**Kick-off: DN100 pneumatic actuated butterfly valve**

Plant builders ask us for a valve that isolates oil, fuel or air lines remotely and makes the line safe by itself when something fails. We plan 3,000 a year, as a middle-priced product.

**Duty**
- Line pressure is 16 bar from either side, with a 24 bar body test. The medium reaches 100 °C.
- It shuts tight on loss of air or power and opens on 6 bar plant air. Air may reach 8 bar.
- The actuator should last a million cycles.
- Surroundings are 0 to 60 °C, dusty and hosed down: IP65.

**What it fits**
- It goes between DN100 flanges, 52 mm face to face (EN 558 series 20), without loose gaskets. The eight M16 bolts lie on 180 mm (PN16) or 190.5 mm (class 150).
- Customers swap units between makers, so we keep the standard faces: ISO 5211 F07 between valve and actuator, NAMUR 32 x 24 mm for control air, and VDI/VDE 3845 (80 x 30 mm, shaft 20 mm high) on top.
- Control is 220 V AC, at most 6 W. The control room needs separate changeover contacts for shut and open, 220 V, 4 A.

**Limits**
- Height is at most 550 mm, length along the pipe 230 mm and mass 10.5 kg.

**Use and service**
- Position must be readable from across the room.
- Each end of travel can be set by at least 4 degrees.
- A fitter must be able to stroke it on air without electricity.
- Energy stored for closing must never fly out at a fitter with hand tools, even if the valve has jammed open.

**How we work**
We machine, assemble and test valves. Castings, extrusions and mouldings come from outside to our drawings, and each tool must earn its cost at this volume. Assembly is by hand, at benches with one small press.

**Design reasoning**

## What 16 bar does to the disc and stem

On a 103.2 mm disc, 16 bar pushes with 8,365 mm² x 1.6 MPa = 13.4 kN. Two bushes beside the disc, 18 mm bore and 25 mm long, share it: 13,400 / (2 x 18 x 25) = 15 MPa, which suits a PTFE lining, good for about 140 in slow movement. Half the thrust, acting 26.5 mm from the hub's end to the bush's middle, bends the 17.95 mm stem to about 310 MPa. That rules out 304, so the stem is 420; its drawing must ask for it hardened and tempered, with a yield of about 500 MPa.

Bush friction alone is about 13.4 kN x 0.1 x 9 mm = 12 N m. With the rubber's grip I estimate 24 to 30 N m when oil lubricates the seat, and up to 45 N m at full pressure in poor conditions. The actuator must beat this at the shut end, where the rim is in the rubber.

## Closing without air or power

| Choice | Taken | Alternative | Why it loses |
|---|---|---|---|
| Closing energy | springs | air tank | a slow leak empties it unnoticed |
| Drive | two pistons, racks and one pinion | one piston | the same torque needs a 117 mm bore instead of 83, and up to 5.6 kN pushes the pinion sideways |
| Springs in each end | three, nested | one, 70 mm outside | with 7 mm wire it needs 4.9 working coils and goes solid at 48 mm, where 47.6 mm is left; thinner wire is stressed beyond 1,080 MPa, against 900 in the three |
| Air switching | pilot-operated spool | coil moves the spool | 88 N over 7 mm is beyond a 6 W coil |
| Actuator mounting | directly on F07 | on a bracket | it adds a coupling and uses up height, of which 64 mm is spare |

## Sharing torque between air and springs

The pinion has module 1.5 and 22 teeth, so its pitch radius is 16.5 mm and each piston moves 25.9 mm for 90 degrees. At 6 bar each piston gives 5,411 mm² x 0.6 = 3,250 N; two give 107 N m.

Each spring pack pushes with 1,503 N shut and 2,023 N open. That is 50 and 67 N m, leaving the air 57 N m at the shut end and 40 at the open end, before friction. Stronger springs would close harder but take torque from the open end.

At 8 bar a valve jammed shut sees 143 - 50 = 93 N m. The stem's 13.95 mm square then carries about 175 MPa in shear, taken on its inscribed circle.

A stop cam on the pinion meets one M8 screw at each end of travel. The screws stand 15 mm off the axis, so one turn is nearly 5 degrees. The cam is 43 mm across, so it cannot pass the 38 mm bore on the pinion. It therefore goes in first, through the cylinder, and the pinion enters it from below.

## Keeping the springs captive

A tie bolt in each cap catches the spring retainer 2 mm beyond its shut position. With the valve jammed open, the cap must back off 25.9 + 2 = 27.9 mm before the tie holds the pack. The M6 x 50 cap screws have 40 mm in the housing, so about 12 mm of thread is still engaged; M6 x 40 would leave 2 mm. A warning on each cap to loosen all four evenly isn't in the model yet.

Once a cap is off, only threadlocker would keep a spanner from undoing a tie bolt with a hexagon head, and the pack would fly out. So the tie's hexagon breaks off at 6 N m as it is tightened, and leaves a cone 3.5 mm high that gives a spanner no grip. At 95 degrees the piston stops 1 mm short of it. A worn pack is replaced together with its cap.

## Sealing without gaskets

A rubber seat lines the body and wraps into a recess in each face, standing 1 mm proud so that the pipe flanges squeeze it. The disc is 1.2 mm larger than the seat's bore, 0.6 mm a side. The hub's ends press 0.5 mm into flats around the stem holes, and an O-ring in the neck backs them up. FKM takes oil and fuel at 100 °C; EPDM swells in both. A circlip in the neck holds the stem's own circlip down, so pressure cannot eject the stem.

## Switching on 5 W

The coil lifts a plunger 0.6 mm off a 1.2 mm orifice. Pilot air on an 18 mm piston gives 153 N at 6 bar, against 68 N of spring and about 20 N of seals. Spent air passes to the spring chambers, so they draw in little plant dust. A quarter-turn cam lifts the same plunger by hand.

## Showing the position

The pinion's slot turns a shaft in a sealed box. Two splined cams, set in steps of 8 degrees, work one microswitch each. A red indicator turns under a clear dome.

## Pieces and how they are made

| Piece | Material | Process and what it asks |
|---|---|---|
| Body | ductile iron | sand cast: parting through the ears, draft, 2 mm stock |
| Seat | FKM | compression moulded, slides for the stem holes |
| Disc | stainless 304 | investment cast, rim ground and polished |
| Stem | stainless 420 | turned and ground; ramps lead the seal on |
| Housing | aluminium 6063-T6 | extruded: one section, with the air gallery in it |
| Caps, pistons, retainers, box base and lid, end cover | A380 | die cast: draft, heavy places cored out |
| Pinion | steel C45 | turned, hobbed, broached, nickel plated |
| Stop cam | steel C45 | cut from plate, stop faces ground |
| Closing springs | spring steel | coiled, ground, shot peened, preset |
| Spool spring; cam spring | spring steel; stainless 304 | coiled |
| Bearings, bands, guides, two of the pinion's washers, switch cams | acetal | moulded |
| Valve and pilot blocks | aluminium 6061-T6 | machined from bar, straight drillings |
| Spool; pilot piston and override | aluminium 6061-T6; acetal | turned |
| Bridge and feet | steel DC01 | laser cut and bent |
| Box shaft | stainless 303 | turned, splines hobbed |
| Indicator, shroud; dome; position cap | ABS; polycarbonate; PP | moulded |

Sand casting suits the body at 3,000 a year because every fitting face is machined anyway. The caps, pistons and box have many shaped features, which die casting gives with little cutting.

Bushes, seals, circlips, screws, the pilot operator, coil and plug, microswitches and terminal strip are bought.

## Order of assembly

1. Press the bushes into the body. Fit seat, disc, stem, neck seal and clips, drive the cross pin, and pressure test.
2. Put the cam in the housing, insert the pinion from below and wind both pistons in together.
3. Close each spring pack on its cap in the press and tighten its tie until the hexagon breaks off. Fit caps and stop screws, and leak test.
4. Bolt the actuator to the valve, both shut, and set the stops.
5. Build the solenoid valve and screw it to the pad.
6. Solder the switch leads on the bench, fit out the box, close it and mount it on its bracket.

## Check against the brief

- **Tight at 16 bar both ways, closing on failure:** to be tested. The springs give 50 N m at the shut end before friction, against an estimate of up to 45. This is the main risk. Friction has to be worked out; above 5 N m, the seat must grip less or the actuator needs a larger bore and stronger springs.
- **Opens on 6 bar:** to be tested; 57 N m at the shut end and 40 at the open end, before friction. Against the same 45, friction may take 12 at the shut end.
- **8 bar air:** to be tested. The piston's floor is only 3 mm where the other rack arrives, with 0.6 mm to spare at the furthest stop setting, so it cannot simply be thickened. Its stress has to be worked out. At 93 N m the cross pin also loads the disc's hub close to yield, so the hub's 3.5 mm wall must be thicker there.
- **24 bar body test:** to be tested; hoop stress is about 22 MPa at the thinnest ring section.
- **100 °C medium:** the seat suits it. Heat reaching the actuator's NBR seals is to be tested.
- **0 to 60 °C, IP65:** to be tested.
- **Million cycles:** to be tested. I estimate a spring fatigue factor of 1.23, above the usual 1.2: the outer spring swings 108 MPa about a mean of 781, against limits of 727 and 1,179, and 1 / (108/727 + 781/1,179) = 1.23. Caps 12 mm shallower would hold fewer coils and leave only 1.07 at the same closing torque. The deeper caps and longer springs add about 0.35 kg, and some cost.
- **Pipe fit:** met; 52 mm, no loose gaskets, and 24 mm slots pass M16 on both circles.
- **F07, NAMUR and VDI/VDE 3845 faces:** met; M8 on a 70 mm circle, 32 x 24 mm, and 80 x 30 mm with the shaft 20 mm high.
- **Height, length, mass:** met; 486 of 550 mm, 228 of 230 mm, 9.8 of 10.5 kg.
- **Control and contacts:** met; about 5 W of the 6 allowed at 220 V, and two changeover switches rated 250 V, 5 A for the 4 A asked.
- **Readable across the room:** to be tested with the dome indicator.
- **End adjustment:** met; 5 degrees each, where 4 are asked.
- **Stroke without electricity:** met by the override, which lifts the plunger the same 0.6 mm as the coil.
- **Captive energy:** still open. Loosened evenly, the four screws hold until the tie does; undone one by one, they can let the cap swing out on the last. The cap needs a guide that keeps it square over that travel. With the valve jammed at 95 degrees, 40 - 27.4 - 2 = 10.6 mm of thread remains when the tie takes over; M6 x 40 screws would leave under 1 mm. Once a cap is off, its tie bolt gives a spanner no grip.
- **Small press:** enough for the spring packs, which need 1.5 kN.
- **Middle price, tools:** not costed; piece and tool prices at 3,000 a year are needed before release.

design.py (build123d, millimetres) builds the pieces and their assembly, and ends with product, the parts list, where each made piece names the folder of its shop programs. Part 1 of 3:

FILE: design.py
"""Wafer butterfly valve DN100 PN16 with spring-return air actuator, NAMUR solenoid valve and switch box. It stands shut."""
from math import acos, atan2, cos, degrees, hypot, pi, radians, tan

from build123d import *


CUT, KEEP = Mode.SUBTRACT, Mode.INTERSECT
ON, UNDER = (Align.CENTER, Align.CENTER, Align.MIN), (Align.CENTER, Align.CENTER, Align.MAX)
G14, G18 = 13.16, 9.73  # pipe threads G1/4 and G1/8
PITCH = {3: 0.5, 4: 0.7, 5: 0.8, 6: 1, 8: 1.25, 12: 0.75, 20: 1.5, G14: 1.337, G18: 0.907}
CORE = {d: round((d - p) * 20) / 20 for d, p in PITCH.items()}  # tap drills
HEX = {5: (8, 3.5, 4.7), 6: (10, 4, 5.2), 8: (13, 5.3, 6.8)}  # across flats, head, nut
GRIP = 0.09  # interference of pushed-on mouldings
DRAFT, STOCK = 1.5, 0.4  # on castings; machining stock on die and investment castings
EDGE_BREAK = 0.5  # on the body's cut rims
LEAD_IN, BORE_LEAD, SEAL_LEAD = 30, 1.5, 1  # chamfers of sealing bores: angle, length on the cylinder and on the others


def corners(x, y):
    return [(x, y), (-x, y), (-x, -y), (x, -y)]


def lever_angle(pivot, centre, r):
    """Of a straight lever that lies against a circle."""
    x, y = pivot[0] - centre[0], pivot[1] - centre[1]
    return degrees(atan2(y, x) - acos(r / hypot(x, y)))


# Valve. Body, seat and disc have the pipe along z and the stem along y.
FACE_TO_FACE, RING_D, SAND_STOCK = 52, 149, 2  # wafer DN100, EN 558 series 20
BOSS_END, BOSS_D, NECK_D, NECK_PAD = 108, 32, 33, (24, 111, 17.5)  # the name pads: width, end, height
FLANGE_TOP, FLANGE_D, FLANGE_T, UNDERCUT_D = 161, 90, 12, 46
F07, F07_RECESS = corners(*polar(35, 45)), (55, 3)  # ISO 5211 F07, bolted at all four holes
FLANGE = Plane((0, FLANGE_TOP, 0), (1, 0, 0), (0, 1, 0))
EAR_ANGLE, EAR_W, EAR_T, EAR_SLOT, EAR_RADII = 22.5, 39, 9, 24, (88, 94)  # M16 bolts on 180 (PN16) to 190.5 (class 150)
SIDE_PAD = (1.5, 60)
SEAT_D, SEAT_LIP_D, SEAT_LIP, SEAT_PROUD, SEAT_TIGHT = 122, 133, 5, 1, 0.1  # the pipe flanges press the proud faces flush
WATERWAY, MOUTH_D, SEAT_LAND, SEAT_FLAT = 102, 111, 18, 47
DISC_D, DISC_RIM, DISC_EDGE, DISC_T, HUB_D, HUB_END_D, HUB_END = 103.2, 5, 1.5, 10, 25, 33, 47.5
STEM_BORE, STEM_D, STEM_FOOT, STEM_TOP, STEM_SQUARE = 18, 17.95, -88, 178, 14
STEM_LEAD = (0.8, 2.5)  # depth, length: ramps of 18 degrees lead the seal onto the square and over its shoulder
CLIP_ROOM, CLIP_FLOOR, GLAND = 30, 151, (22, 3.3)  # a circlip in the neck holds the stem's own down, so the stem can't blow out
STEM_SHOULDER, STEM_GROOVE, NECK_GROOVE = FLANGE_TOP + 0.5, (17, CLIP_FLOOR + 1, 1.3), (31.4, CLIP_FLOOR + 3.4, 1.3)  # grooves: root, start, width
STEM_RAMPS = [(STEM_D, STEM_SHOULDER - STEM_LEAD[1]), (STEM_D - 2 * STEM_LEAD[0], STEM_SHOULDER), (STEM_D, STEM_SHOULDER + STEM_LEAD[1]), (STEM_D, STEM_TOP - STEM_LEAD[1]), (STEM_D - 2 * STEM_LEAD[0], STEM_TOP)]
PIN_D, PIN_L, PIN_AT, PIN_TIGHT = 6, 30, 25, 0.02
BUSH_D, BUSH_L, BUSH_BORE_END = 20, 25, STEM_FOOT - 2  # steel-backed bushes, 15 MPa at 16 bar
BUSH_AT = (-SEAT_D / 2 - 0.5 - BUSH_L, SEAT_D / 2 + 0.5, CLIP_FLOOR - GLAND[1] - BUSH_L)  # a stepped mandrel sets each just inside its own mouth

# Actuator, about the point where bore and pinion cross. Caps and pistons have the bore along z.
BORE, HOUSING_L, HOUSING_TOP, HOUSING_BOTTOM, BACK_R = 83, 144, 53, 55, 47
SIDE_Y, PAD_Y, PAD_Z = 48, 59, -21
SECTION = [(27, HOUSING_TOP, 1), (-27, HOUSING_TOP, 1), (-27, 46, 1), (-SIDE_Y, 43, 1.5), (-SIDE_Y, 4, 1), (-PAD_Y, 1, 1.5), (-PAD_Y, -44, 1.5), (-35, -46, 1),
           (-35, -HOUSING_BOTTOM, 1), (35, -HOUSING_BOTTOM, 1), (35, -46, 1), (44, -44, 6), (44, 44, 7), (27, 46, 1)]  # y, z, radius
TOP = Plane.XY.offset(HOUSING_TOP)
BOTTOM = Plane((0, 0, -HOUSING_BOTTOM), (1, 0, 0), (0, 0, -1))
PAD = Plane((0, -PAD_Y, PAD_Z), (1, 0, 0), (0, -1, 0))
ENDS = [Plane((s * HOUSING_L / 2, 0, 0), (0, s, 0), (s, 0, 0)) for s in (1, -1)]
CAP_SCREWS, CAP_THREAD, F07_THREAD = corners(36, 36), 41.5, 14  # the cap screws let the springs out onto their tie even with the valve stuck open
TOP_SCREWS, M5_THREAD = corners(40, 15), 9.5  # VDI/VDE 3845, 80 x 30
NAMUR_SCREWS, NAMUR_PORTS, PORT_THREAD = corners(12, 16), [(-12, 0), (12, 0)], 12.5  # NAMUR pad, ports A and B
GALLERY, GALLERY_D, VENT = (-40, -25.5), 4, (3.8, 4)  # takes port B to a slot in each cap, and so to the spring chambers
PORT_LINKS = [((-12, 3), 5, 24), ((12, -3.8), 4, 20.5)]  # on the pad: place, diameter, depth
STOP_X, STOP_Z, STOP_L, STOP_THREAD, STOP_SEAL, STOP_ADJUST = 15, 32, 50, 31, (11.2, 1.4), 5  # each end can be set by so many degrees
STOPS = [(s * STOP_X, STOP_Z - PAD_Z) for s in (1, -1)]
LOWER_BORE, UPPER_BORE, SPOT_D, SPOT_Z = 38, 20, 30, 42
CAP_PLATE, CAP_FLANGE, CAP_SQUARE, CAP_SEAT = 8.5, 12, (87, 87, 7.5), 10
CAP_H, CAP_WALL, CAP_R, CAP_ROOM_R = 42, 3, (42.5, 38.8), (41, 39, 36.2)
CAP_POCKETS = [[(25, 50.5), (-25, 50.5), (-25, 44), (-30, 42.5), (-30, 35.5), (-22, 41.5), (-10, 46), (10, 46), (22, 41.5), (30, 35.5), (30, 42.5), (25, 44)], [(-29, -52.5), (29, -52.5), (29, -37.5), (13, -46.5), (-13, -46.5), (-29, -37.5)],
               [(-56.5, -1), (-56.5, -41.5), (-47.5, -42.5), (-47.5, 1)], [(-46, 11), (-42, 20.5), (-35.5, 30), (-46, 30)]]  # core out the flange
CAP_PINS = [(40.3, 26.5), (40.3, -26.5)]  # likewise
CAP_GROOVE, GALLERY_LOOP = (87.5, 2.7, 1.5), 4.5  # mean diameter, width, depth; it loops round the gallery
MODULE, TEETH, BACKLASH, SWING = 1.5, 22, 0.1, 90  # 107 N m at 6 bar
PITCH_R = MODULE * TEETH / 2
STROKE = PITCH_R * radians(SWING)
PISTON_X, PISTON_D, PISTON_L, PISTON_FLOOR, SKIRT_D, SKIRT_L = 31.5, 82.4, 13, 3, 78, 5
PISTON_PAD, PISTON_DIMPLE = (39.5, 12, 2), 14  # the floor is thicker except where the other rack arrives: radius, edge, height
PISTON_GROOVES = [(77.2, 1.8, 4.7), (79.8, 7.8, 4.2)]  # O-ring, band
RACK_L, RACK_W, RACK_T, RACK_FRONT, RACK_BACK, RACK_DRAFT = 59.5, 36, 7.5, PITCH_R - 1.9, 38.8, 0.7
RACK_GAPS = [-PISTON_X + k * pi * MODULE for k in range(-6, 4)]
GUIDE_AT, GUIDE_L, GUIDE_W, GUIDE_PEGS, PEG_D, PEG_L = -46, 24, 16, (-7, 7), 3, 4
GUIDE_SEAT = Plane((-RACK_BACK - GUIDE_AT * tan(radians(RACK_DRAFT)), 0, GUIDE_AT), (0, 1, 0), (-1, 0, -tan(radians(RACK_DRAFT))))
# Each cap carries a captive pack of three nested springs. Before friction they give 50 N m shut and 67 open, which leaves the air 57 and 40.
SPRINGS = {"Outer spring": (5.8, 70, 4.9, 154), "Middle spring": (4.7, 53.5, 6.4, 146.5), "Inner spring": (3.6, 38.5, 9, 140.5)}  # wire, outside, coils, free length
SPRING_WIRE = {5.8: 1760, 4.7: 1810, 3.6: 1860}  # least tensile strength in MPa of oil-tempered SiCr wire, EN 10270-2; shot peened
SPRING_RIBS, RIB = (20.6, 28), (1.8, 2.5)  # rings that keep the springs apart: radii; width, height
RETAINER_D, RETAINER_T, CUP_D, CUP_L, CUP_HOLE = 70, 3, 30, 36.5, 14  # 96 MPa while it holds the pack
SPRING_FROM, SPRING_TO = PISTON_X + PISTON_FLOOR + RETAINER_T, HOUSING_L / 2 + CAP_H - CAP_WALL
TIE_D, TIE_THREAD, TIE_SPACER = 11, 15, (6.4, 10, 15)  # a post in the cap, lengthened by a spacer
TIE_ROOT, CUP_CHAMFER = 4, 2  # the post holds the loose pack, so its root is rounded
TIE_WASHER, TIE_SLACK = (6.4, 18, 1.6), 2  # the washer on its end catches the retainer so far past shut
TIE_HEAD = (11, 6, 3.5)  # the cone that stays when the hexagon has broken off: base, top, height
TIE_X = SPRING_FROM + CUP_L - 2 * RETAINER_T - TIE_SLACK
TIE_POST = TIE_X + TIE_SPACER[2] - HOUSING_L / 2
PINION_FOOT, PINION_TOP, TEETH_Z, NECK_Z = 0.5 - HOUSING_BOTTOM, HOUSING_TOP + 20, (-18, 27), -35
LOWER_D, UPPER_D, PINION_NECK = LOWER_BORE - 0.6, UPPER_BORE - 0.2, 26
UPPER_WAIST = (UPPER_BORE - 0.6, SPOT_Z, HOUSING_TOP - SPOT_Z)  # both bearings stand 0.2 proud of the steel
LOWER_GROOVES = [(34.8, -52.5, 2.7), (34.85, -47.6, 5.2)]  # O-ring, bearing
UPPER_GROOVES = [(16.8, 49.2, 2.7), (16.85, 42.9, 5.2), (19, HOUSING_TOP + 2, 1.3)]  # O-ring, bearing, circlip
SOCKET, SOCKET_DEPTH, SOCKET_PILOT = 17.05, 19, (18, 22)  # ISO 5211 double square 17
PINION_FLATS, SLOT, PINION_THREAD = (16, 12), 4, 12  # VDI/VDE 3845: slot 4 x 4, M6
CAM_T, CAM_R, CAM_HEEL, CAM_FLAT, CAM_SQUARE, CAM_CORNER = 8, 21.5, 17, 14, 21, 4.5
CAM_TOP, BAND_T = TEETH_Z[1] + CAM_T, 1.5
POINTER_R, POINTER_H, POINTER_WALL = (20, 13), 18, 2

# Solenoid valve, 3/2, about the middle of the NAMUR pad.
BLOCK_X, BLOCK_T, BLOCK_H, COVER_T, PILOT_L = (-30, 31), 27, 40, 5, 25
SPOOL_Y, SPOOL_Z, SPOOL_BORE, SPOOL_STROKE = -14, 2, 10, 7
BLOCK_SCREWS, BLOCK_NOTCH = [NAMUR_SCREWS[1], NAMUR_SCREWS[3]], (9.5, 5)
BLOCK_FRONT = Plane.XZ.offset(BLOCK_T)
BLOCK_BACK = Plane((0, 0, 0), (1, 0, 0), (0, 1, 0))
BLOCK_UNDER = Plane((0, SPOOL_Y, -BLOCK_H / 2), (1, 0, 0), (0, 0, -1))
BLOCK_END = Plane((BLOCK_X[1], SPOOL_Y, SPOOL_Z), (0, 1, 0), (1, 0, 0))
BLOCK_START = Plane((BLOCK_X[0], SPOOL_Y, SPOOL_Z), (0, -1, 0), (-1, 0, 0))
END_SCREWS, END_THREAD = [(9, 13), (-8, -17)], 8.5  # from the spool's axis
BLOCK_MIDDLE = (-BLOCK_T / 2 - SPOOL_Y, -SPOOL_Z)
FACE_SEAL, WORK_D = (20, 1.5), 3.2
WORK_LINKS = [((NAMUR_PORTS[0][0], -SPOOL_Z), -SPOOL_Y), ((NAMUR_PORTS[1][0], -6.3), 8)]  # A to the spool, B to the rebreather: place, depth
REBREATHER, LINK_D = (7, 6), 4  # joins port B and the pilot piston's back to the exhaust, so the spring chambers fill with spent air
AIR_PORTS = [((0, 0), G14, PORT_THREAD), ((-22, -2), G18, 8.5)]  # inlet, exhaust
AIR_LINKS = [((-2, 0), 22), ((-22, -4.3), 30)]  # from these to the spool: place, depth
RELIEF_D, RAMP = 10.6, 0.9  # round port A and the inlet: the seal crosses them on ramps of 18 degrees, clear of the drilled edges
RELIEFS = [[(d, x + s * (hole / 2 + 0.1 + run)) for d, s, run in ((SPOOL_BORE, -1, RAMP), (RELIEF_D, -1, 0), (RELIEF_D, 1, 0), (SPOOL_BORE, 1, RAMP))]
           for x, hole in ((NAMUR_PORTS[0][0], WORK_D), (AIR_LINKS[0][0][0], LINK_D))]
FEED, FEED_D, FEED_DEPTH, FEED_SLOPE, FEED_SEAL = (0, -12.5), 2.5, 27.5, 10, (4.8, 0.8)  # pilot air from the inlet's floor, beyond the thread
FEED_MOUTH = Plane(BLOCK_END.from_local_coords(FEED), z_dir=(1, 0, -tan(radians(FEED_SLOPE))))
SPOOL_LAND, SPOOL_STEM, SPOOL_TIP, LAND_X, LAND_W = 9.9, 6, 4, (-8.5, 10), 4
SPOOL_GROOVES = [(7.3, x - 1, 2) for x in LAND_X]
COVER_POCKET, COVER_HEADS = (9.8, 3.5), (6.2, 2.5)
PILOT_BORE, PILOT_DEPTH, PILOT_PISTON, PILOT_GROOVE = 18, 12.5, (17.8, 4.5), (15.3, 1.25, 2)  # 153 N at 6 bar
SPOOL_FROM, SPOOL_TO = BLOCK_X[0] - COVER_POCKET[1] + SPOOL_STROKE, BLOCK_X[1] + PILOT_DEPTH
SPOOL_SHOULDER = SPOOL_TO - 0.5 - PILOT_PISTON[1]
SPOOL_LANDS = [(d, x + s * LAND_W / 2) for x in LAND_X for d, s in ((SPOOL_STEM, -1), (SPOOL_LAND, -1), (SPOOL_LAND, 1), (SPOOL_STEM, 1))]
SPOOL_PROFILE = [(SPOOL_STEM, SPOOL_FROM), *SPOOL_LANDS, (SPOOL_STEM, SPOOL_SHOULDER), (SPOOL_TIP + 0.08, SPOOL_SHOULDER), (SPOOL_TIP + 0.08, SPOOL_TO)]
SPOOL_SPRING = (1.2, 9.4, LAND_X[0] - LAND_W / 2 - SPOOL_FROM + SPOOL_STROKE)  # wire, outside, fitted length
PILOT_END = Plane.XY.offset(PILOT_L)
CHAMBER, NOZZLE, ORIFICE, TRANSFER, PILOT_HEADS = 7, (2.4, 0.7), 1.2, ((4, 0), 1.5), (6, 6.5)
SEAT_AT, RISER_AT, OPERATOR_THREAD, TUBE_SEAL, LIFT = PILOT_L - CHAMBER + NOZZLE[1], 15, 5.2, (14.6, 0.8), 0.6
RISER = Plane((0, -BLOCK_H / 2 - SPOOL_Z, RISER_AT), (1, 0, 0), (0, -1, 0))
OVERRIDE_BORE, OVERRIDE_D, OVERRIDE_L, OVERRIDE_HEAD = 5, 4.95, 15.8, (7, 3)
OVERRIDE_FLAT, OVERRIDE_GROOVE = (1, 4), (3.35, -8.5, 1.4)  # a quarter turn brings the round under the plunger in place of the flat
KEEPER, KEEPER_X, KEEPER_DOWN = (2, 12), 2.5, 3.5  # a cross pin keeps the override in and ends its turn both ways
OVERRIDE = Plane((0, BLOCK_H / 2 - SPOOL_Z, SEAT_AT + LIFT + OVERRIDE_BORE / 2 - OVERRIDE_D), (1, 0, 0), (0, 1, 0))
KEEPER_AT = (KEEPER_X, OVERRIDE.origin.Y - KEEPER_DOWN)
PLUNGER_D, COIL, COIL_GAP, COIL_DROP, PLUG_H = 7, (22, 29, 28.5), 1.5, 18, 27
COIL_FACE = Plane((0, -COIL_DROP, 0), (1, 0, 0), (0, -1, 0))
GASKET_T, GASKET_GAP = 1.5, 1.2  # under the plug: free and squeezed
PLUG_FACE = COIL_FACE.offset(GASKET_GAP)
BLADES = [(-5.5, 8, 0.8, 6.3), (5.5, 8, 0.8, 6.3), (0, 21, 6.3, 0.8)]  # industrial form B, 11 apart: live, neutral, earth

# Bracket, about the actuator's top.
SHEET, BEND_R, BRACKET_W, BRIDGE_H, BRIDGE_HALF, BRIDGE_LEG, BRIDGE_HOLE = 2, 2, 50, 32, 29, 19, 22
FOOT_H, FOOT_END, SIDE_Y_SCREW, SIDE_Z, SIDE_SLOT = 28, 56, 18, 20, 9
F05 = corners(*polar(25, 45))  # ISO 5211 F05

# Switch box, about the point where its shaft's axis crosses its underside.
BOX_R, BOX_END, BOX_HALF, BOX_WALL, RIM_W, RIM_H, SEAM = 45, -65, 40, 3, 5.5, 8, 27
FLOOR, PEDESTAL, LID_TOP, LID_R, LID_BOSS = 14, 47, 47, (42, 34), 10
BOX_SCREWS, BOX_BOSS_D, BOX_BOSS_DOWN = [(-62, 36), (-62, -36), (37, 36), (37, -36)], 12, (18, 18, 13, 13)
ENTRY_X, ENTRY_Z, ENTRY_Y, ENTRY_BOSS = -46.5, 14.5, 42, 26  # M20 x 1.5
ENTRIES = [Plane((ENTRY_X, s * ENTRY_Y, ENTRY_Z), (1, 0, 0), (0, s, 0)) for s in (-1, 1)]
BOX_UNDER = Plane((0, 0, 0), (1, 0, 0), (0, 0, -1))
SEAL_GROOVE, DOME_GROOVE_D = (2.1, 1.15), 58.5  # width, depth
SHAFT_D, SHAFT_BUSH, BASE_BUSH_L, LID_BUSH_L, SHAFT_BOSS = 9.95, 12, 20, 8, 18
POST_TOP, POST_THREAD, F05_THREAD, BOX_THREAD, ENTRY_THREAD = 20, 5.2, 9, 20, 12
SWITCH, SWITCH_X, SWITCH_SCREWS = (16, 28, 10.3), 13, [(15.85, 11.1), (26.15, -11.1)]  # V3 microswitch
SWITCH_LUGS, LEVER_PIVOT, LEVER_R = {"NC": 16, "NO": 21, "COM": 26}, (12, 11), 1
LUG, LUG_EYE = (0.5, 6.5, 4.8), (1.6, 2)  # solder lugs: thickness, length, width; their eye: diameter, from the tip
LUG_TIP = -SWITCH[1] / 2 - LUG[1]
STRIP_X, STRIP_W, STRIP_WAYS = -32, 16, [17.5 - 5 * k for k in range(8)]  # ways 1 to 8, left to right from the entries' side
STRIP_ENTRY_Z, STRIP_ENTRY, STRIP_CLAMP = 4, (3.5, 2), 3  # a mouth for a ferrule's collar and a clamp on each side of a way
STRIP_SCREWS, EARTH = [(STRIP_X, s * 24.5) for s in (1, -1)], (0, 27)
EARTH_POST, EARTH_TOP, EARTH_THREAD = 9, 23, 8
TRIP_T, TRIP_R, TRIP_NOSE, SPLINE, SPLINE_L = 3.5, 8.5, (8.5, 2.5), (0.3, 44), 2.5
SPLINE_PLAY, SPLINE_LEAD, WAIST_D = 0.1, 0.5, 12.4  # off its spline a cam rides on the waist, and chamfered teeth lead it back
TOOTH = 360 / SPLINE[1]
TRIP_SET = (3 * TOOTH, -SWING - 4 * TOOTH)  # each nose stops short of its peak and lifts its lever 5 degrees, at the end of travel
SWITCH_TURN, SWITCH_Y = -5 * TOOTH, 4  # the lugs lie between two dome bosses, with room for their leads' bends and a driver at the clip
SWITCH_AT = Rot(0, 0, SWITCH_TURN) * Pos(0, SWITCH_Y)
SWITCH_POSTS = [tuple((SWITCH_AT * Pos(*p)).position)[:2] for p in SWITCH_SCREWS]
TRIP_Z = [POST_TOP + SWITCH[2] * (k + 0.5) - TRIP_T / 2 for k in (0, 1)]
SPLINE_Z = [TRIP_Z[0], TRIP_Z[1] + TRIP_T - SPLINE_L]
CAM_SPRING = (0.8, 16, TRIP_Z[1] - TRIP_Z[0] - TRIP_T)
LEVER_FREE, LEVER_SET = (lever_angle((LEVER_PIVOT[0], LEVER_PIVOT[1] + SWITCH_Y), centre, r + LEVER_R) for centre, r in (((0, 0), TRIP_R), (polar(TRIP_NOSE[0], TRIP_SET[0]), TRIP_NOSE[1])))  # on heel and nose
CLIP_GROOVES = [(8, z, 1.05) for z in (-1.45, TRIP_Z[0] - 1.05, TRIP_Z[1] + TRIP_T, -9.5)]  # the last keeps the position cap on
SHAFT_SEALS = [(7.5, 9, 2), (7.5, LID_TOP - 5, 2)]
SHAFT_FOOT, SHAFT_TOP, TONGUE, SHAFT_FLATS = -15.7, 70, (3.9, 4.2), (6, 8)
DOME_R, DOME_WALL, DOME_SKIRT, DOME_FLANGE, DOME_SCREWS = 27, 2, 3, (33, 2.5), corners(*polar(36, 45))
DOME_ROOT, DOME_MOUTH = DOME_WALL / 2, 1.5 * DOME_WALL  # radii where the wall turns into the flange; the mouth's leaves room for the shroud's gate
SHROUD_R, INDICATOR_R, INDICATOR_Z, SHELL_WALL, CROWN = 24.8, 22.5, LID_TOP + 1, 1.5, 4
DRIVE_DEPTH, DRIVE_FUNNEL, DRIVE_PLAY = 7.5, 4, 0.2  # the indicator stays in the lid, and its funnelled socket slides onto the shaft's flats
FLOW_LINE = (3, 0.4)  # width, depth

# Wiring: six leads from the switches to terminals 1 to 6. The installer brings the cables to the strip's other side, the earth screw and the coil's plug.
WIRE, WIRE_AMPS = "AWG20", 5  # stranded, tinned, UL 1569: 300 V, 105 C; the switches' rating
LEADS = {1: ("shut", "NC", "red", 17, 26), 2: ("shut", "COM", "black", 27, 21), 3: ("shut", "NO", "blue", 22, 17),
         4: ("open", "NC", "yellow", 24, 25), 5: ("open", "COM", "white", 31, 20), 6: ("open", "NO", "brown", 27, 16)}  # terminal: switch, lug, colour, free length at the lug and at the terminal
P_CLIP, P_CLIP_POST = (5, 0.8, 6.4), (-8.5, -17.5)  # bore, wall, width
P_CLIP_EYE = (-7.5, P_CLIP[1] - P_CLIP[0] / 2)  # it hangs beside its post, and keeps the bundle below the cams and the seam
GATHER, GATHER_L, FAN = (2, -8, 2), 9, 14  # from the clip's eye: all leads are bound before it, the three long ones after it
SLEEVE_BORE, SLEEVE_WALL, SLEEVE_TAIL = 1.8, 0.4, 3.5  # shrunk over each lug and onto its lead
BOX_POSTS = [*SWITCH_POSTS, *STRIP_SCREWS, P_CLIP_POST]


def holes(plane, places, d, depth):
    with Locations(plane), Locations(*places):
        Cylinder(d / 2, depth, align=UNDER, mode=CUT)


def drill_depth(d, thread):
    return round(thread + 1.5 * PITCH[d] + 0.05, 1)


def tapped(plane, places, d, thread):
    holes(plane, places, d, thread)
    holes(plane, places, CORE[d], drill_depth(d, thread))


def bosses(places, d, root, tip, draft=DRAFT, mode=Mode.ADD):
    """Drafted round bosses along z, d across at the tip."""
    with Locations(*[Plane((x, y, root), z_dir=(0, 0, tip - root)) for x, y in places]):
        Cone(d / 2 + abs(tip - root) * tan(radians(draft)), d / 2, abs(tip - root), align=ON, mode=mode)


def revolved(points, axis=Axis.Z, mode=Mode.ADD):
    """Revolves (radius, height) points; a third number rounds that corner."""
    with BuildSketch(Plane.XZ if axis == Axis.Z else Plane.XY) as half:
        add(outline(points))
    revolve(half.sketch, axis, mode=mode)


def outline(points):
    with BuildSketch() as sketch:
        Polygon(*[p[:2] for p in points], align=None)
        for x, y, r in (p for p in points if len(p) == 3):
            fillet(sketch.vertices().sort_by_distance((x, y, 0))[0], r)
    face = sketch.face()
    return face if face.normal_at().Z > 0 else -face


def grooves(rows, outside):
    for root, start, width in rows:
        revolved([(root / 2, start), (outside, start), (outside, start + width), (root / 2, start + width)], mode=CUT)


def lead_in(plane, d, length):
    """Eases an O-ring into the mouth of its bore."""
    with Locations(plane):
        Cone(d / 2, d / 2 + length * tan(radians(LEAD_IN)), length, align=UNDER, mode=CUT)


def flats(across, start, length):
    with Locations((0, across / 2 + 10, start), (0, -across / 2 - 10, start)):
        Box(40, 20, length, align=ON, mode=CUT)


def double_d(d, across, roof, depth):
    """A moulded socket that grips a shaft with two flats over its last 3 mm; the mouth is a lead-in."""
    with BuildSketch(Plane.XY.offset(roof - 3)) as socket:
        Circle((d - GRIP) / 2)
        Rectangle(d, across - GRIP, mode=KEEP)
    extrude(socket.sketch, 3, mode=CUT)
    extrude(socket.sketch, 3 - depth, taper=-3, mode=CUT)


def gear(module, teeth, backlash, tip=1.0, root=1.25):
    """Involute outline, 20 degrees, with a tooth on +x."""
    r = module * teeth / 2
    base, top, foot = r * cos(radians(20)), r + tip * module, r - root * module
    involute = lambda at: degrees(tan(acos(base / at)) - acos(base / at))
    half = lambda at: degrees((pi * module - 2 * backlash) / 4 / r) + involute(r) - involute(at)
    start = max(base, foot)
    radii = [start + (top - start) * k / 4 for k in range(5)]
    with BuildLine() as tooth:
        for s in (-1, 1):
            if foot < start:
                Line(polar(foot, s * half(start)), polar(start, s * half(start)))
            Spline(*[polar(at, s * half(at)) for at in radii])
        RadiusArc(polar(top, -half(top)), polar(top, half(top)), -top)
        RadiusArc(polar(foot, half(start)), polar(foot, 360 / teeth - half(start)), -foot)
    return Face(Wire([edge.rotate(Axis.Z, 360 * k / teeth) for k in range(teeth) for edge in tooth.edges()]))


def ring(bore, outside, length):
    with BuildPart() as part:
        Cylinder(outside / 2, length, align=ON)
        Hole(bore / 2)
    return part.part


# ---- Valve ----

def body_casting():
    half = FACE_TO_FACE / 2 + SAND_STOCK
    ears = [90 + s * EAR_ANGLE + turn for s in (-1, 1) for turn in (0, 180)]
    with BuildPart() as part:
        with BuildSketch():
            for a in ears:
                with Locations(Rot(0, 0, a)):
                    SlotCenterPoint((RING_D / 2, 0), (EAR_RADII[1], 0), EAR_W)
            Rectangle(2 * polar(EAR_RADII[1], EAR_ANGLE)[1], 2 * (BOSS_END - 5))
        extrude(amount=EAR_T / 2, taper=3)
        with BuildSketch():
            for a in ears:
                with Locations(Rot(0, 0, a)):
                    SlotCenterPoint((sum(EAR_RADII) / 2, 0), (EAR_RADII[1], 0), EAR_SLOT)
        extrude(amount=EAR_T / 2, taper=-3, mode=CUT)
        fillet(part.faces().sort_by(Axis.Z)[-1].edges(), 2)
        with BuildSketch():
            Circle(RING_D / 2 + SIDE_PAD[0])
            Rectangle(2 * RING_D, SIDE_PAD[1], mode=KEEP)
            Circle(RING_D / 2)
        extrude(amount=half, taper=DRAFT)
        mirror(about=Plane.XY)
        under, ridge = FLANGE_TOP - FLANGE_T, FLANGE_TOP + SAND_STOCK + 1.2
        revolved([(0, -BOSS_END), (BOSS_D / 2, 0.5 - BOSS_END, 3), (BOSS_D / 2, 0), (NECK_D / 2, 0),
                  (NECK_D / 2, under - 3, 4), (FLANGE_D / 2, under - 1.5), (FLANGE_D / 2, ridge + 1), (0, ridge + 1)], Axis.Y)
        fillet([e for e in part.edges().filter_by(GeomType.BSPLINE) if abs(e.center().X) < 1 and abs(e.center().Z) > EAR_T], 4)
        with BuildSketch() as pad:
            RectangleRounded(*NECK_PAD[:2], 2, align=(Align.CENTER, Align.MIN))
        for s in (-1, 1):
            extrude(pad.sketch, s * NECK_PAD[2], taper=DRAFT)
            fillet(part.faces().filter_by(Plane.XY).sort_by_distance((0, NECK_PAD[1] - 10, s * NECK_PAD[2]))[0].edges().filter_by_position(Axis.Y, RING_D / 2 + 8, NECK_PAD[1]), 0.8)
            split(bisect_by=Plane((0, ridge, 0), z_dir=(0, -1, -s * tan(radians(DRAFT)))))
        r = SEAT_D / 2 - SAND_STOCK
        revolved([(0, -half), (r, -half), (r - 1, 0), (r, half), (0, half)], mode=CUT)
    return part.part


def make_body():
    with BuildPart() as part:
        add(body_casting())
        for s in (-1, 1):
            face = Plane((0, 0, s * (FACE_TO_FACE / 2 + SAND_STOCK)), z_dir=(0, 0, s))
            holes(face, [(0, 0)], RING_D + 10, SAND_STOCK)
            holes(face, [(0, 0)], SEAT_LIP_D, SAND_STOCK + SEAT_LIP)
        Hole(SEAT_D / 2)
        holes(FLANGE.offset(5), [(0, 0)], FLANGE_D + 2, 5)
        under = FLANGE_TOP - FLANGE_T
        revolved([(UNDERCUT_D / 2, under), (FLANGE_D, under), (FLANGE_D, under - 5), (UNDERCUT_D / 2, under - 5)], Axis.Y, CUT)
        for plane in (FLANGE, FLANGE.offset(-FLANGE_T), Plane.XY.offset(FACE_TO_FACE / 2), Plane.XY.offset(-FACE_TO_FACE / 2)):
            face = min(part.faces().filter_by(plane), key=lambda f: abs(plane.to_local_coords(f.center()).Z))
            chamfer(face.outer_wire().edges(), EDGE_BREAK)
        holes(FLANGE, [(0, 0)], *F07_RECESS)
        holes(FLANGE, [(0, 0)], CLIP_ROOM, FLANGE_TOP - CLIP_FLOOR)
        holes(FLANGE.offset(CLIP_FLOOR - FLANGE_TOP), [(0, 0)], *GLAND)
        lead_in(FLANGE.offset(CLIP_FLOOR - FLANGE_TOP), GLAND[0], SEAL_LEAD)
        d, start, width = NECK_GROOVE
        holes(FLANGE.offset(start + width - FLANGE_TOP), [(0, 0)], d, width)
        holes(FLANGE, [(0, 0)], BUSH_D, FLANGE_TOP - BUSH_BORE_END)
        holes(FLANGE, F07, 9, FLANGE_T)
    return part.part


def make_seat():
    face, lip = FACE_TO_FACE / 2 + SEAT_PROUD, FACE_TO_FACE / 2 - SEAT_LIP
    side = [(WATERWAY / 2, SEAT_LAND / 2), (MOUTH_D / 2, face, 1), (SEAT_LIP_D / 2, face, 1), (SEAT_LIP_D / 2, lip), ((SEAT_D + SEAT_TIGHT) / 2, lip)]
    with BuildPart() as part:
        for s in (-1, 1):  # flats for the disc's hub
            revolved([(0, s * SEAT_FLAT), (20, s * SEAT_FLAT), (25.5, s * (SEAT_D / 2 - 1)), (0, s * (SEAT_D / 2 - 1))], Axis.Y)
        Cylinder(SEAT_D / 2 - 1, FACE_TO_FACE, mode=KEEP)
        revolved(side + [(r, -z, *edge) for r, z, *edge in reversed(side)])
        Cylinder(STEM_BORE / 2 - 0.4, RING_D, rotation=(90, 0, 0), mode=CUT)
    return part.part


def disc_casting(stock=STOCK):
    r, end = DISC_D / 2, HUB_END + stock
    side = [(r + stock, DISC_RIM / 2, DISC_EDGE), (r - 4, DISC_RIM / 2), (r - 6, DISC_RIM / 2 - 0.5), (0, DISC_T / 2)]
    hub = [(HUB_D / 2, HUB_END - 7, 3), (HUB_END_D / 2, HUB_END - 2.5), (HUB_END_D / 2, end + 1), (0, end + 1)]
    with BuildPart() as part:
        revolved(side + [(x, -z, *edge) for x, z, *edge in reversed(side)])
        revolved(hub + [(x, -y, *edge) for x, y, *edge in reversed(hub)], Axis.Y)
        Box(2 * DISC_D, 2 * end, DISC_D, mode=KEEP)
    return part.part


def make_disc():
    with BuildPart() as part:
        add(disc_casting(0))
        Cylinder(STEM_BORE / 2, DISC_D, rotation=(90, 0, 0), mode=CUT)
        with Locations((0, PIN_AT)):
            Hole((PIN_D - PIN_TIGHT) / 2)
    return part.part


def make_stem():
    r = STEM_D / 2
    with BuildPart() as part:
        revolved([(0, STEM_FOOT), (r - 1, STEM_FOOT), (r, STEM_FOOT + 2), *[(d / 2, z) for d, z in STEM_RAMPS], (0, STEM_TOP)])
        grooves([STEM_GROOVE], STEM_D)
        with BuildSketch(Plane.XY.offset(STEM_SHOULDER)):
            Circle(STEM_D)
            Rectangle(STEM_SQUARE - 0.05, STEM_SQUARE - 0.05, mode=CUT)
        extrude(amount=STEM_TOP - STEM_SHOULDER, mode=CUT)
        with Locations(Plane.YZ), Locations((0, PIN_AT)):
            Hole(PIN_D / 2)
    return part.part


def make_reducer():
    with BuildPart() as part:
        with BuildSketch():
            RectangleRounded(17, 17, 1.5)
            Rectangle(STEM_SQUARE, STEM_SQUARE, mode=CUT)
        extrude(amount=SOCKET_DEPTH - 0.5)
    return part.part


# ---- Actuator ----

def housing_section():
    with BuildSketch() as sketch:
        Circle(BACK_R)
        Rectangle(BACK_R, BORE, align=(Align.MIN, Align.CENTER), mode=KEEP)
        add(outline(SECTION))
        fillet([v for v in sketch.vertices() if abs(hypot(v.X, v.Y) - BACK_R) < 0.01 and abs(v.Y) > 1], 8)
    return sketch.face()


def make_housing():
    with BuildPart() as part:
        with BuildSketch(Plane.YZ):
            add(housing_section())
            Circle(BORE / 2, mode=CUT)
            with Locations(GALLERY):
                Circle(GALLERY_D / 2, mode=CUT)
        extrude(amount=HOUSING_L / 2, both=True)
        for end in ENDS:
            tapped(end, CAP_SCREWS, 6, CAP_THREAD)
            lead_in(end, BORE, BORE_LEAD)
        holes(BOTTOM, [(0, 0)], LOWER_BORE, HOUSING_BOTTOM)
        holes(BOTTOM, [(0, 0)], SPOT_D, HOUSING_BOTTOM + SPOT_Z)
        holes(TOP, [(0, 0)], UPPER_BORE, HOUSING_TOP)
        lead_in(BOTTOM, LOWER_BORE, SEAL_LEAD)
        lead_in(BOTTOM.offset(-HOUSING_BOTTOM - SPOT_Z), UPPER_BORE, SEAL_LEAD)
        tapped(BOTTOM, F07, 8, F07_THREAD)
        tapped(TOP, TOP_SCREWS, 5, M5_THREAD)
        tapped(PAD, NAMUR_SCREWS, 5, M5_THREAD)
        tapped(PAD, NAMUR_PORTS, G14, PORT_THREAD)
        for place, d, depth in PORT_LINKS:
            holes(PAD, [place], d, depth)
        holes(PAD.offset(SIDE_Y - PAD_Y), STOPS, 8, STOP_THREAD)
        holes(PAD.offset(SIDE_Y - PAD_Y), STOPS, *STOP_SEAL)
    return part.part


def spring_ribs(root, way):
    width, height = RIB
    for r in SPRING_RIBS:
        revolved([(r - width / 2, root), (r + width / 2, root), (r + width / 3, root + way * height), (r - width / 3, root + way * height)])


def cap_seal_plan(grow=0):
    with BuildSketch() as sketch:
        Circle(CAP_GROOVE[0] / 2 + grow)
        SlotCenterPoint(Vector(GALLERY) / 2, GALLERY, 2 * (GALLERY_LOOP + grow))
        fillet([v for v in sketch.vertices() if v.X < 0 and abs(hypot(v.X, v.Y) - CAP_GROOVE[0] / 2 - grow) < 0.01], 3.5 - grow)
    return sketch.face()


def make_right_cap():
    floor = CAP_H - CAP_WALL
    with BuildPart() as part:
        extrude(housing_section(), CAP_PLATE)
        draft(part.faces().filter_by(Plane.XY, reverse=True), Plane.XY, DRAFT)
        with BuildSketch(Plane.XY.offset(CAP_PLATE)):
            RectangleRounded(*CAP_SQUARE)
        extrude(amount=CAP_FLANGE - CAP_PLATE, taper=3)
        revolved([(0, CAP_FLANGE), (CAP_R[0], CAP_FLANGE), (CAP_R[1], CAP_H, 3), (0, CAP_H)])
        revolved([(0, 0), (CAP_ROOM_R[0], 0), (CAP_ROOM_R[0] - 0.4, CAP_SEAT - 1), (CAP_ROOM_R[1], CAP_FLANGE - 1), (CAP_ROOM_R[2], floor, 1.2), (0, floor)], mode=CUT)
        spring_ribs(floor, -1)
        bosses([(0, 0)], TIE_D, floor, TIE_POST)
        fillet(part.edges().filter_by(GeomType.CIRCLE).sort_by_distance((0, 0, floor))[0], TIE_ROOT)
        tapped(Plane((0, 0, TIE_POST), z_dir=(0, 0, -1)), [(0, 0)], 6, TIE_THREAD)
        bosses(CAP_SCREWS, 6.6, 0, CAP_SEAT, 3, CUT)
        bosses(CAP_SCREWS, 11, CAP_FLANGE, CAP_SEAT, 6, CUT)
        for pocket in CAP_POCKETS:
            extrude(outline([(x, y, 1.5) for x, y in pocket]), CAP_PLATE - CAP_WALL, taper=4, mode=CUT)
        bosses(CAP_PINS, 2.7, 0, CAP_FLANGE - CAP_WALL, 3, CUT)
        _, width, depth = CAP_GROOVE
        with BuildSketch():
            add(cap_seal_plan(width / 2))
            add(cap_seal_plan(-width / 2), mode=CUT)
        extrude(amount=depth, mode=CUT)
        with BuildSketch():
            SlotCenterPoint(Vector(GALLERY) * 0.9, GALLERY, VENT[0])
        extrude(amount=VENT[1], taper=5, mode=CUT)
    return part.part


def make_left_cap():
    return mirror(make_right_cap(), Plane.YZ)


def make_cap_seal():
    return cord(cap_seal_plan().outer_wire(), 2)


def piston_casting():
    r, end = PISTON_D / 2 + STOCK, PISTON_L + SKIRT_L
    with BuildPart() as part:
        revolved([(0, 0), (r, 0), (r + 0.35, PISTON_L), (SKIRT_D / 2, PISTON_L), (SKIRT_D / 2 - 0.2, end), (36.6, end), (36, PISTON_FLOOR, 0.8), (0, PISTON_FLOOR)])
        reach, edge, height = PISTON_PAD
        with BuildSketch():
            Circle(reach)
            split(bisect_by=Plane.YZ.offset(edge), keep=Keep.BOTTOM)
        extrude(amount=-height, taper=5)
        bosses([(0, 0)], PISTON_DIMPLE, PISTON_FLOOR, PISTON_FLOOR - height, 15, CUT)  # room for the tie bolt's head
        back, w = -RACK_FRONT - RACK_T, RACK_W / 2
        side = [(-RACK_FRONT, w, 1.2), (back, w, 1.2), (back, 2.2, 1), (7 - RACK_BACK, 2.2), (5 - RACK_BACK, 4), (-RACK_BACK, 4, 1.2)]
        with BuildSketch():
            add(outline(side + [(x, -y, *edge) for x, y, *edge in reversed(side)]))
        extrude(amount=-RACK_L, taper=RACK_DRAFT)
        with BuildSketch(), Locations((-3, 10), (-3, -10)):  # gussets
            Rectangle(26, 4.5)
        gussets = extrude(amount=-12, taper=3, mode=Mode.PRIVATE)
        add(split(gussets, Plane((9, 0, 0), z_dir=(-1, 0, 2)), mode=Mode.PRIVATE))
    return part.part


def make_piston():
    with BuildPart() as part:
        add(piston_casting())
        grooves([(PISTON_D, 0, PISTON_L), *PISTON_GROOVES], BORE)
        half = lambda depth: pi * MODULE / 4 + BACKLASH / 2 - depth * tan(radians(20))
        with BuildSketch(Plane.XZ), Locations(*[(-PITCH_R, z) for z in RACK_GAPS]):
            add(outline([(-depth, s * half(depth)) for depth, s in ((-2, 1), (1.25 * MODULE, 1), (1.25 * MODULE, -1), (-2, -1))]))
        extrude(amount=RACK_W, both=True, mode=CUT)
        holes(GUIDE_SEAT, [(0, y) for y in GUIDE_PEGS], PEG_D, PEG_L + 1)
    return part.part


def make_guide():
    with BuildPart() as part:
        with BuildSketch():
            RectangleRounded(GUIDE_W, GUIDE_L, 2)
        extrude(amount=5, taper=3)
        with Locations(GUIDE_SEAT.location.inverse()):
            Cylinder(BORE / 2 - 0.08, 2 * RACK_L, mode=KEEP)
        with Locations(*[(0, y) for y in GUIDE_PEGS]):
            Cylinder((PEG_D + GRIP) / 2, PEG_L - 1, align=UNDER)
    return part.part


def make_band(groove):
    """A split bearing band that springs into its groove."""
    root, _, width = groove
    with BuildPart() as part:
        add(ring(root, root + 2 * BAND_T, width - 0.2))
        Box(root, 1.5, 2 * width, align=(Align.MIN, Align.CENTER, Align.CENTER), mode=CUT)
    return part.part


def make_spring(wire, outside, length):
    return ring(outside - 2 * wire, outside, length)


def make_spring_retainer():
    r, t, lean = CUP_D / 2, RETAINER_T, CUP_L * tan(radians(DRAFT))
    with BuildPart() as part:
        revolved([(r - t, 0, 1), (RETAINER_D / 2, 0), (RETAINER_D / 2, t), (r, t, 0.5), (r - lean, CUP_L, 2), (CUP_HOLE / 2 + CUP_CHAMFER, CUP_L),
                  (CUP_HOLE / 2, CUP_L - CUP_CHAMFER), (CUP_HOLE / 2 + 0.2, CUP_L - t), (r - t - lean, CUP_L - t, 1)])
        spring_ribs(t, 1)
    return part.part


def socket_outline():
    return [polar(SOCKET / 2 / cos(radians(22.5 if k % 2 else 45)), 22.5 * k) for k in range(16)]


def make_pinion():
    lower, upper, neck = LOWER_D / 2, UPPER_D / 2, PINION_NECK / 2
    with BuildPart() as part:
        revolved([(0, PINION_FOOT), (lower - 0.5, PINION_FOOT), (lower, PINION_FOOT + 0.5), (lower, NECK_Z), (neck, NECK_Z), (neck, TEETH_Z[1]), (upper, TEETH_Z[1]),
                  (upper, PINION_TOP - 1), (upper - 1, PINION_TOP), (0, PINION_TOP)])
        grooves([*LOWER_GROOVES, UPPER_WAIST, *UPPER_GROOVES], LOWER_BORE)
        with BuildSketch(Plane.XY.offset(TEETH_Z[0])):
            add(gear(MODULE, TEETH, BACKLASH), rotation=90)
        extrude(amount=TEETH_Z[1] - TEETH_Z[0])
        with BuildSketch(Plane.XY.offset(TEETH_Z[1])):
            RectangleRounded(CAM_SQUARE - 0.06, CAM_SQUARE - 0.06, CAM_CORNER)
        extrude(amount=CAM_T)
        with BuildSketch(Plane.XY.offset(PINION_FOOT)):
            add(outline(socket_outline()))
        extrude(amount=SOCKET_DEPTH, mode=CUT)
        holes(BOTTOM.offset(-0.5), [(0, 0)], *SOCKET_PILOT)
        flats(PINION_FLATS[0], PINION_TOP - PINION_FLATS[1], PINION_FLATS[1])
        tapped(Plane.XY.offset(PINION_TOP), [(0, 0)], 6, PINION_THREAD)
        with Locations((0, 0, PINION_TOP)):
            Box(UPPER_BORE, SLOT, SLOT, align=UNDER, mode=CUT)
    return part.part


def cam_outline(stock=0):
    with BuildSketch() as sketch:
        Circle(CAM_R)
        with Locations((-CAM_FLAT - stock, -CAM_FLAT - stock)):
            Rectangle(2 * CAM_R, 2 * CAM_R, align=Align.MIN, mode=KEEP)
        fillet(sketch.vertices().sort_by(Axis((0, 0, 0), (1, 1, 0)))[0], (hypot(CAM_FLAT, CAM_FLAT) - CAM_HEEL) / (2 ** 0.5 - 1))
    return sketch.face()


def make_stop_cam():
    with BuildPart() as part:
        with BuildSketch():
            add(cam_outline())
            RectangleRounded(CAM_SQUARE, CAM_SQUARE, CAM_CORNER, mode=CUT)
        extrude(amount=CAM_T)
    return part.part


def make_inner_washer():
    h = SPOT_Z - CAM_TOP - 0.1
    with BuildPart() as part:
        revolved([(UPPER_BORE / 2 + 0.2, 0), (SPOT_D / 2 - 1.5, 0), (SPOT_D / 2 - 1.6, h), (UPPER_BORE / 2 + 0.1, h)])
    return part.part


def make_outer_washer():
    return ring(UPPER_BORE + 0.2, SPOT_D, 1)


def pointer_room():
    w = POINTER_WALL
    with BuildPart() as part:
        revolved([(0, 0), (POINTER_R[0] - w, 0), (POINTER_R[0] - w - 0.2, 6.5), (POINTER_R[1] - 1, POINTER_H - w), (0, POINTER_H - w)])
    return part.part


def make_position_cap():
    roof = POINTER_H - POINTER_WALL
    with BuildPart() as part:
        revolved([(0, 0), (POINTER_R[0], 0), (POINTER_R[0] - 0.2, 7.5), (POINTER_R[1], POINTER_H), (0, POINTER_H)])
        for z, reach, thick in ((7.5, POINTER_R[0] - 0.5, 2.4), (POINTER_H, POINTER_R[1] + 2.5, 2)):  # two ribs point along the disc
            with BuildSketch(Plane.XY.offset(z)):
                Rectangle(thick, 2 * reach)
        loft()
        add(pointer_room(), mode=CUT)
        bosses([(0, 0)], UPPER_D + 3, roof, roof - 6, 1)
        double_d(UPPER_D, PINION_FLATS[0], roof, 6)
        Hole(SHAFT_D / 2 + 1)
    return part.part


# ---- Solenoid valve ----

def make_valve_block():
    length = BLOCK_X[1] - BLOCK_X[0]
    with BuildPart() as part:
        with BuildSketch(BLOCK_END):
            add(block_section())
        extrude(amount=-length)
        holes(BLOCK_END, [(0, 0)], SPOOL_BORE, length)
        lead_in(BLOCK_END, SPOOL_BORE, SEAL_LEAD)
        holes(BLOCK_END, [REBREATHER], LINK_D, length)
        holes(FEED_MOUTH, [(0, 0)], FEED_D, FEED_DEPTH)
        holes(BLOCK_END, [FEED], *FEED_SEAL)
        tapped(BLOCK_END, END_SCREWS, 3, END_THREAD)
        tapped(BLOCK_START, [(-y, z) for y, z in END_SCREWS], 3, END_THREAD)
        holes(BLOCK_BACK, NAMUR_PORTS, *FACE_SEAL)
        for place, depth in WORK_LINKS:
            holes(BLOCK_BACK, [place], WORK_D, depth)
        with BuildSketch(Plane((0, SPOOL_Y, SPOOL_Z), (1, 0, 0), (0, 0, 1))):
            for relief in RELIEFS:
                add(outline([(relief[0][1], 0), *[(x, -d / 2) for d, x in relief], (relief[-1][1], 0)]))
        revolve(axis=Axis(BLOCK_END.origin, BLOCK_END.z_dir), mode=CUT)
        for place, d, thread in AIR_PORTS:
            tapped(BLOCK_UNDER, [place], d, thread)
        for place, depth in AIR_LINKS:
            holes(BLOCK_UNDER, [place], LINK_D, depth)
        holes(BLOCK_FRONT, BLOCK_SCREWS, 5.5, BLOCK_T)
        with BuildSketch(BLOCK_FRONT):
            for x, z in BLOCK_SCREWS:
                SlotCenterPoint((x, 2 * z), (x, z), BLOCK_NOTCH[0])
        extrude(amount=-BLOCK_NOTCH[1], mode=CUT)
    return part.part


def block_section():
    with BuildSketch() as sketch, Locations(BLOCK_MIDDLE):
        RectangleRounded(BLOCK_T, BLOCK_H, 1)
    return sketch.face()


def make_end_cover():
    with BuildPart() as part:
        extrude(block_section(), -COVER_T, taper=2)
        bosses([(0, 0)], COVER_POCKET[0], 0, -COVER_POCKET[1], mode=CUT)
        holes(Plane.XY, END_SCREWS, 3.4, COVER_T)
        holes(Plane.XY.offset(COVER_HEADS[1] - COVER_T), END_SCREWS, *COVER_HEADS)
    return part.part

def make_pilot_block():
    with BuildPart() as part:
        extrude(block_section(), PILOT_L)
        holes(Plane.XY.offset(PILOT_DEPTH), [(0, 0)], PILOT_BORE, PILOT_DEPTH)
        lead_in(Plane.YX, PILOT_BORE, SEAL_LEAD / 2)
        holes(Plane.XY.offset(RISER_AT), [FEED], FEED_D, RISER_AT)
        holes(PILOT_END, [(0, 0)], 12, OPERATOR_THREAD)
        holes(PILOT_END, [(0, 0)], *TUBE_SEAL)
        holes(PILOT_END, [(0, 0)], CORE[12], CHAMBER)
        with Locations((0, 0, SEAT_AT)):
            Cylinder(NOZZLE[0] / 2, NOZZLE[1], align=UNDER)
        holes(PILOT_END, [(0, 0)], ORIFICE, PILOT_L - RISER_AT)
        holes(PILOT_END, [TRANSFER[0]], TRANSFER[1], PILOT_L - PILOT_DEPTH)
        holes(RISER, [(0, 0)], FEED_D, BLOCK_H / 2 + SPOOL_Z + 0.5)
        tapped(RISER, [(0, 0)], 3, 4)
        holes(OVERRIDE, [(0, 0)], OVERRIDE_BORE, OVERRIDE_L + 0.3)
        lead_in(OVERRIDE, OVERRIDE_BORE, SEAL_LEAD / 2)
        holes(PILOT_END, [KEEPER_AT], KEEPER[0], KEEPER[1] + 0.5)
        holes(PILOT_END, END_SCREWS, 3.4, PILOT_L)
        holes(PILOT_END, END_SCREWS, *PILOT_HEADS)
    return part.part


def make_spool():
    with BuildPart() as part:
        revolved([(0, SPOOL_FROM), *[(d / 2, z) for d, z in SPOOL_PROFILE], (0, SPOOL_TO)])
        grooves(SPOOL_GROOVES, SPOOL_BORE)
    return part.part


def make_pilot_piston():
    with BuildPart() as part:
        add(ring(SPOOL_TIP, *PILOT_PISTON))
        grooves([PILOT_GROOVE], PILOT_BORE)
    return part.part


def make_operator():
    """Guide tube of the pilot; its core vents the pilot piston while the plunger is seated."""
    end = COIL_GAP + COIL[2]
    with BuildPart() as part:
        revolved([(0.6, 20 + LIFT), (PLUNGER_D / 2 + 0.2, 20 + LIFT), (PLUNGER_D / 2 + 0.2, -4), (6, -4), (6, 0), (8.5, 0), (8.5, COIL_GAP), (4.5, COIL_GAP), (4.5, end - 1), (4, end - 1), (4, end + 8), (0.6, end + 8)])
    return part.part


def make_plunger():
    with BuildPart() as part:
        Cylinder(PLUNGER_D / 2, PILOT_L - SEAT_AT + 20, align=ON)
    return part.part


def override_neck():
    """Two flats and the arc between them, which run on the keeper."""
    r = KEEPER_X - KEEPER[0] / 2 - 0.03
    with BuildSketch() as sketch, Locations((r, r)):
        RectangleRounded(OVERRIDE_BORE + 1, OVERRIDE_BORE + 1, r, align=Align.MAX)
    return sketch.face()


def make_override():
    r, (head, high) = OVERRIDE_D / 2, OVERRIDE_HEAD
    with BuildPart() as part:
        revolved([(0, -OVERRIDE_L), (r - 0.2, -OVERRIDE_L), (r, 0.2 - OVERRIDE_L), (r, 0.2), (head / 2, 0.2), (head / 2, high), (0, high)])
        grooves([OVERRIDE_GROOVE], head)
        with BuildSketch(Plane.XY.offset(-KEEPER_DOWN)):
            Circle(head / 2)
            add(override_neck(), mode=CUT)
        extrude(amount=KEEPER[0] / 2 + 0.1, both=True, mode=CUT)
        with Locations((0, -OVERRIDE_FLAT[0] - head / 2, -OVERRIDE_L)):
            Box(head, head, OVERRIDE_FLAT[1], align=ON, mode=CUT)
        with Locations((0, 0, high)):
            Box(2 * head, 1, 1, align=UNDER, mode=CUT)
    return part.part


def blades(length, mode):
    for x, z, w, h in BLADES:
        with Locations(COIL_FACE), Locations((x, z)):
            Box(w, h, length, align=ON, mode=mode)


def make_coil():
    with BuildPart() as part:
        with BuildSketch(), Locations((0, COIL[1] / 2 - COIL_DROP)):
            RectangleRounded(COIL[0], COIL[1], 2)
        extrude(amount=COIL[2])
        Hole(4.55)
        blades(10, Mode.ADD)
        holes(COIL_FACE, [(0, COIL[2] / 2)], 3, 8)
    return part.part


def make_coil_nut():
    with BuildPart() as part:
        revolved([(4, 0), (8, 0), (8, 5), (6, 7), (4, 7)])
        with PolarLocations(8.3, 12):
            Cylinder(1, 7, align=ON, mode=CUT)
    return part.part


def make_plug_gasket():
    with BuildPart() as part:
        with BuildSketch(COIL_FACE), Locations((0, COIL[2] / 2)):
            RectangleRounded(COIL[0] - 1, COIL[2], 2)
            Circle(1.7, mode=CUT)
        extrude(amount=GASKET_T)
        blades(GASKET_T, CUT)
    return part.part


def make_plug():
    gland = Plane((0, PLUG_FACE.origin.Y - PLUG_H + 8, 0), (1, 0, 0), (0, 0, -1))
    with BuildPart() as part:
        with BuildSketch(PLUG_FACE), Locations((0, COIL[2] / 2)):
            RectangleRounded(COIL[0] - 1, COIL[2], 2)
        extrude(amount=PLUG_H)
        fillet(part.faces().sort_by(Axis.Y)[0].edges(), 1)
        with Locations(gland):
            Cylinder(7, 6, align=ON)
        with BuildSketch(gland.offset(5)):
            RegularPolygon(9.5, 6)
        extrude(amount=4)
        with Locations(gland.offset(9)):
            Cone(9, 8.5, 8, align=ON)
        holes(gland.offset(17), [(0, 0)], 9, 3)
        blades(11, CUT)
        holes(PLUG_FACE.offset(PLUG_H), [(0, COIL[2] / 2)], 3.4, PLUG_H)
        holes(PLUG_FACE.offset(PLUG_H), [(0, COIL[2] / 2)], 7.5, 3.5)
    return part.part


# ---- Bracket ----

def bent_strip(points):
    with BuildSketch(Plane.XZ) as side:
        add(outline(points))
    extrude(side.sketch, BRACKET_W / 2, both=True)


def make_bridge():
    x, z, low = BRIDGE_HALF, BRIDGE_H, BRIDGE_H - BRIDGE_LEG
    side = [(x, z, BEND_R + SHEET), (x, low), (x - SHEET, low), (x - SHEET, z - SHEET, BEND_R)]
    with BuildPart() as part:
        bent_strip(side + [(-u, v, *edge) for u, v, *edge in reversed(side)])
        holes(Plane.XY.offset(z), [(0, 0)], BRIDGE_HOLE, SHEET)
        holes(Plane.XY.offset(z), F05, 6.6, SHEET)
        holes(Plane.YZ.offset(x), [(s * SIDE_Y_SCREW, SIDE_Z) for s in (-1, 1)], 5.5, 2 * x)
    return part.part
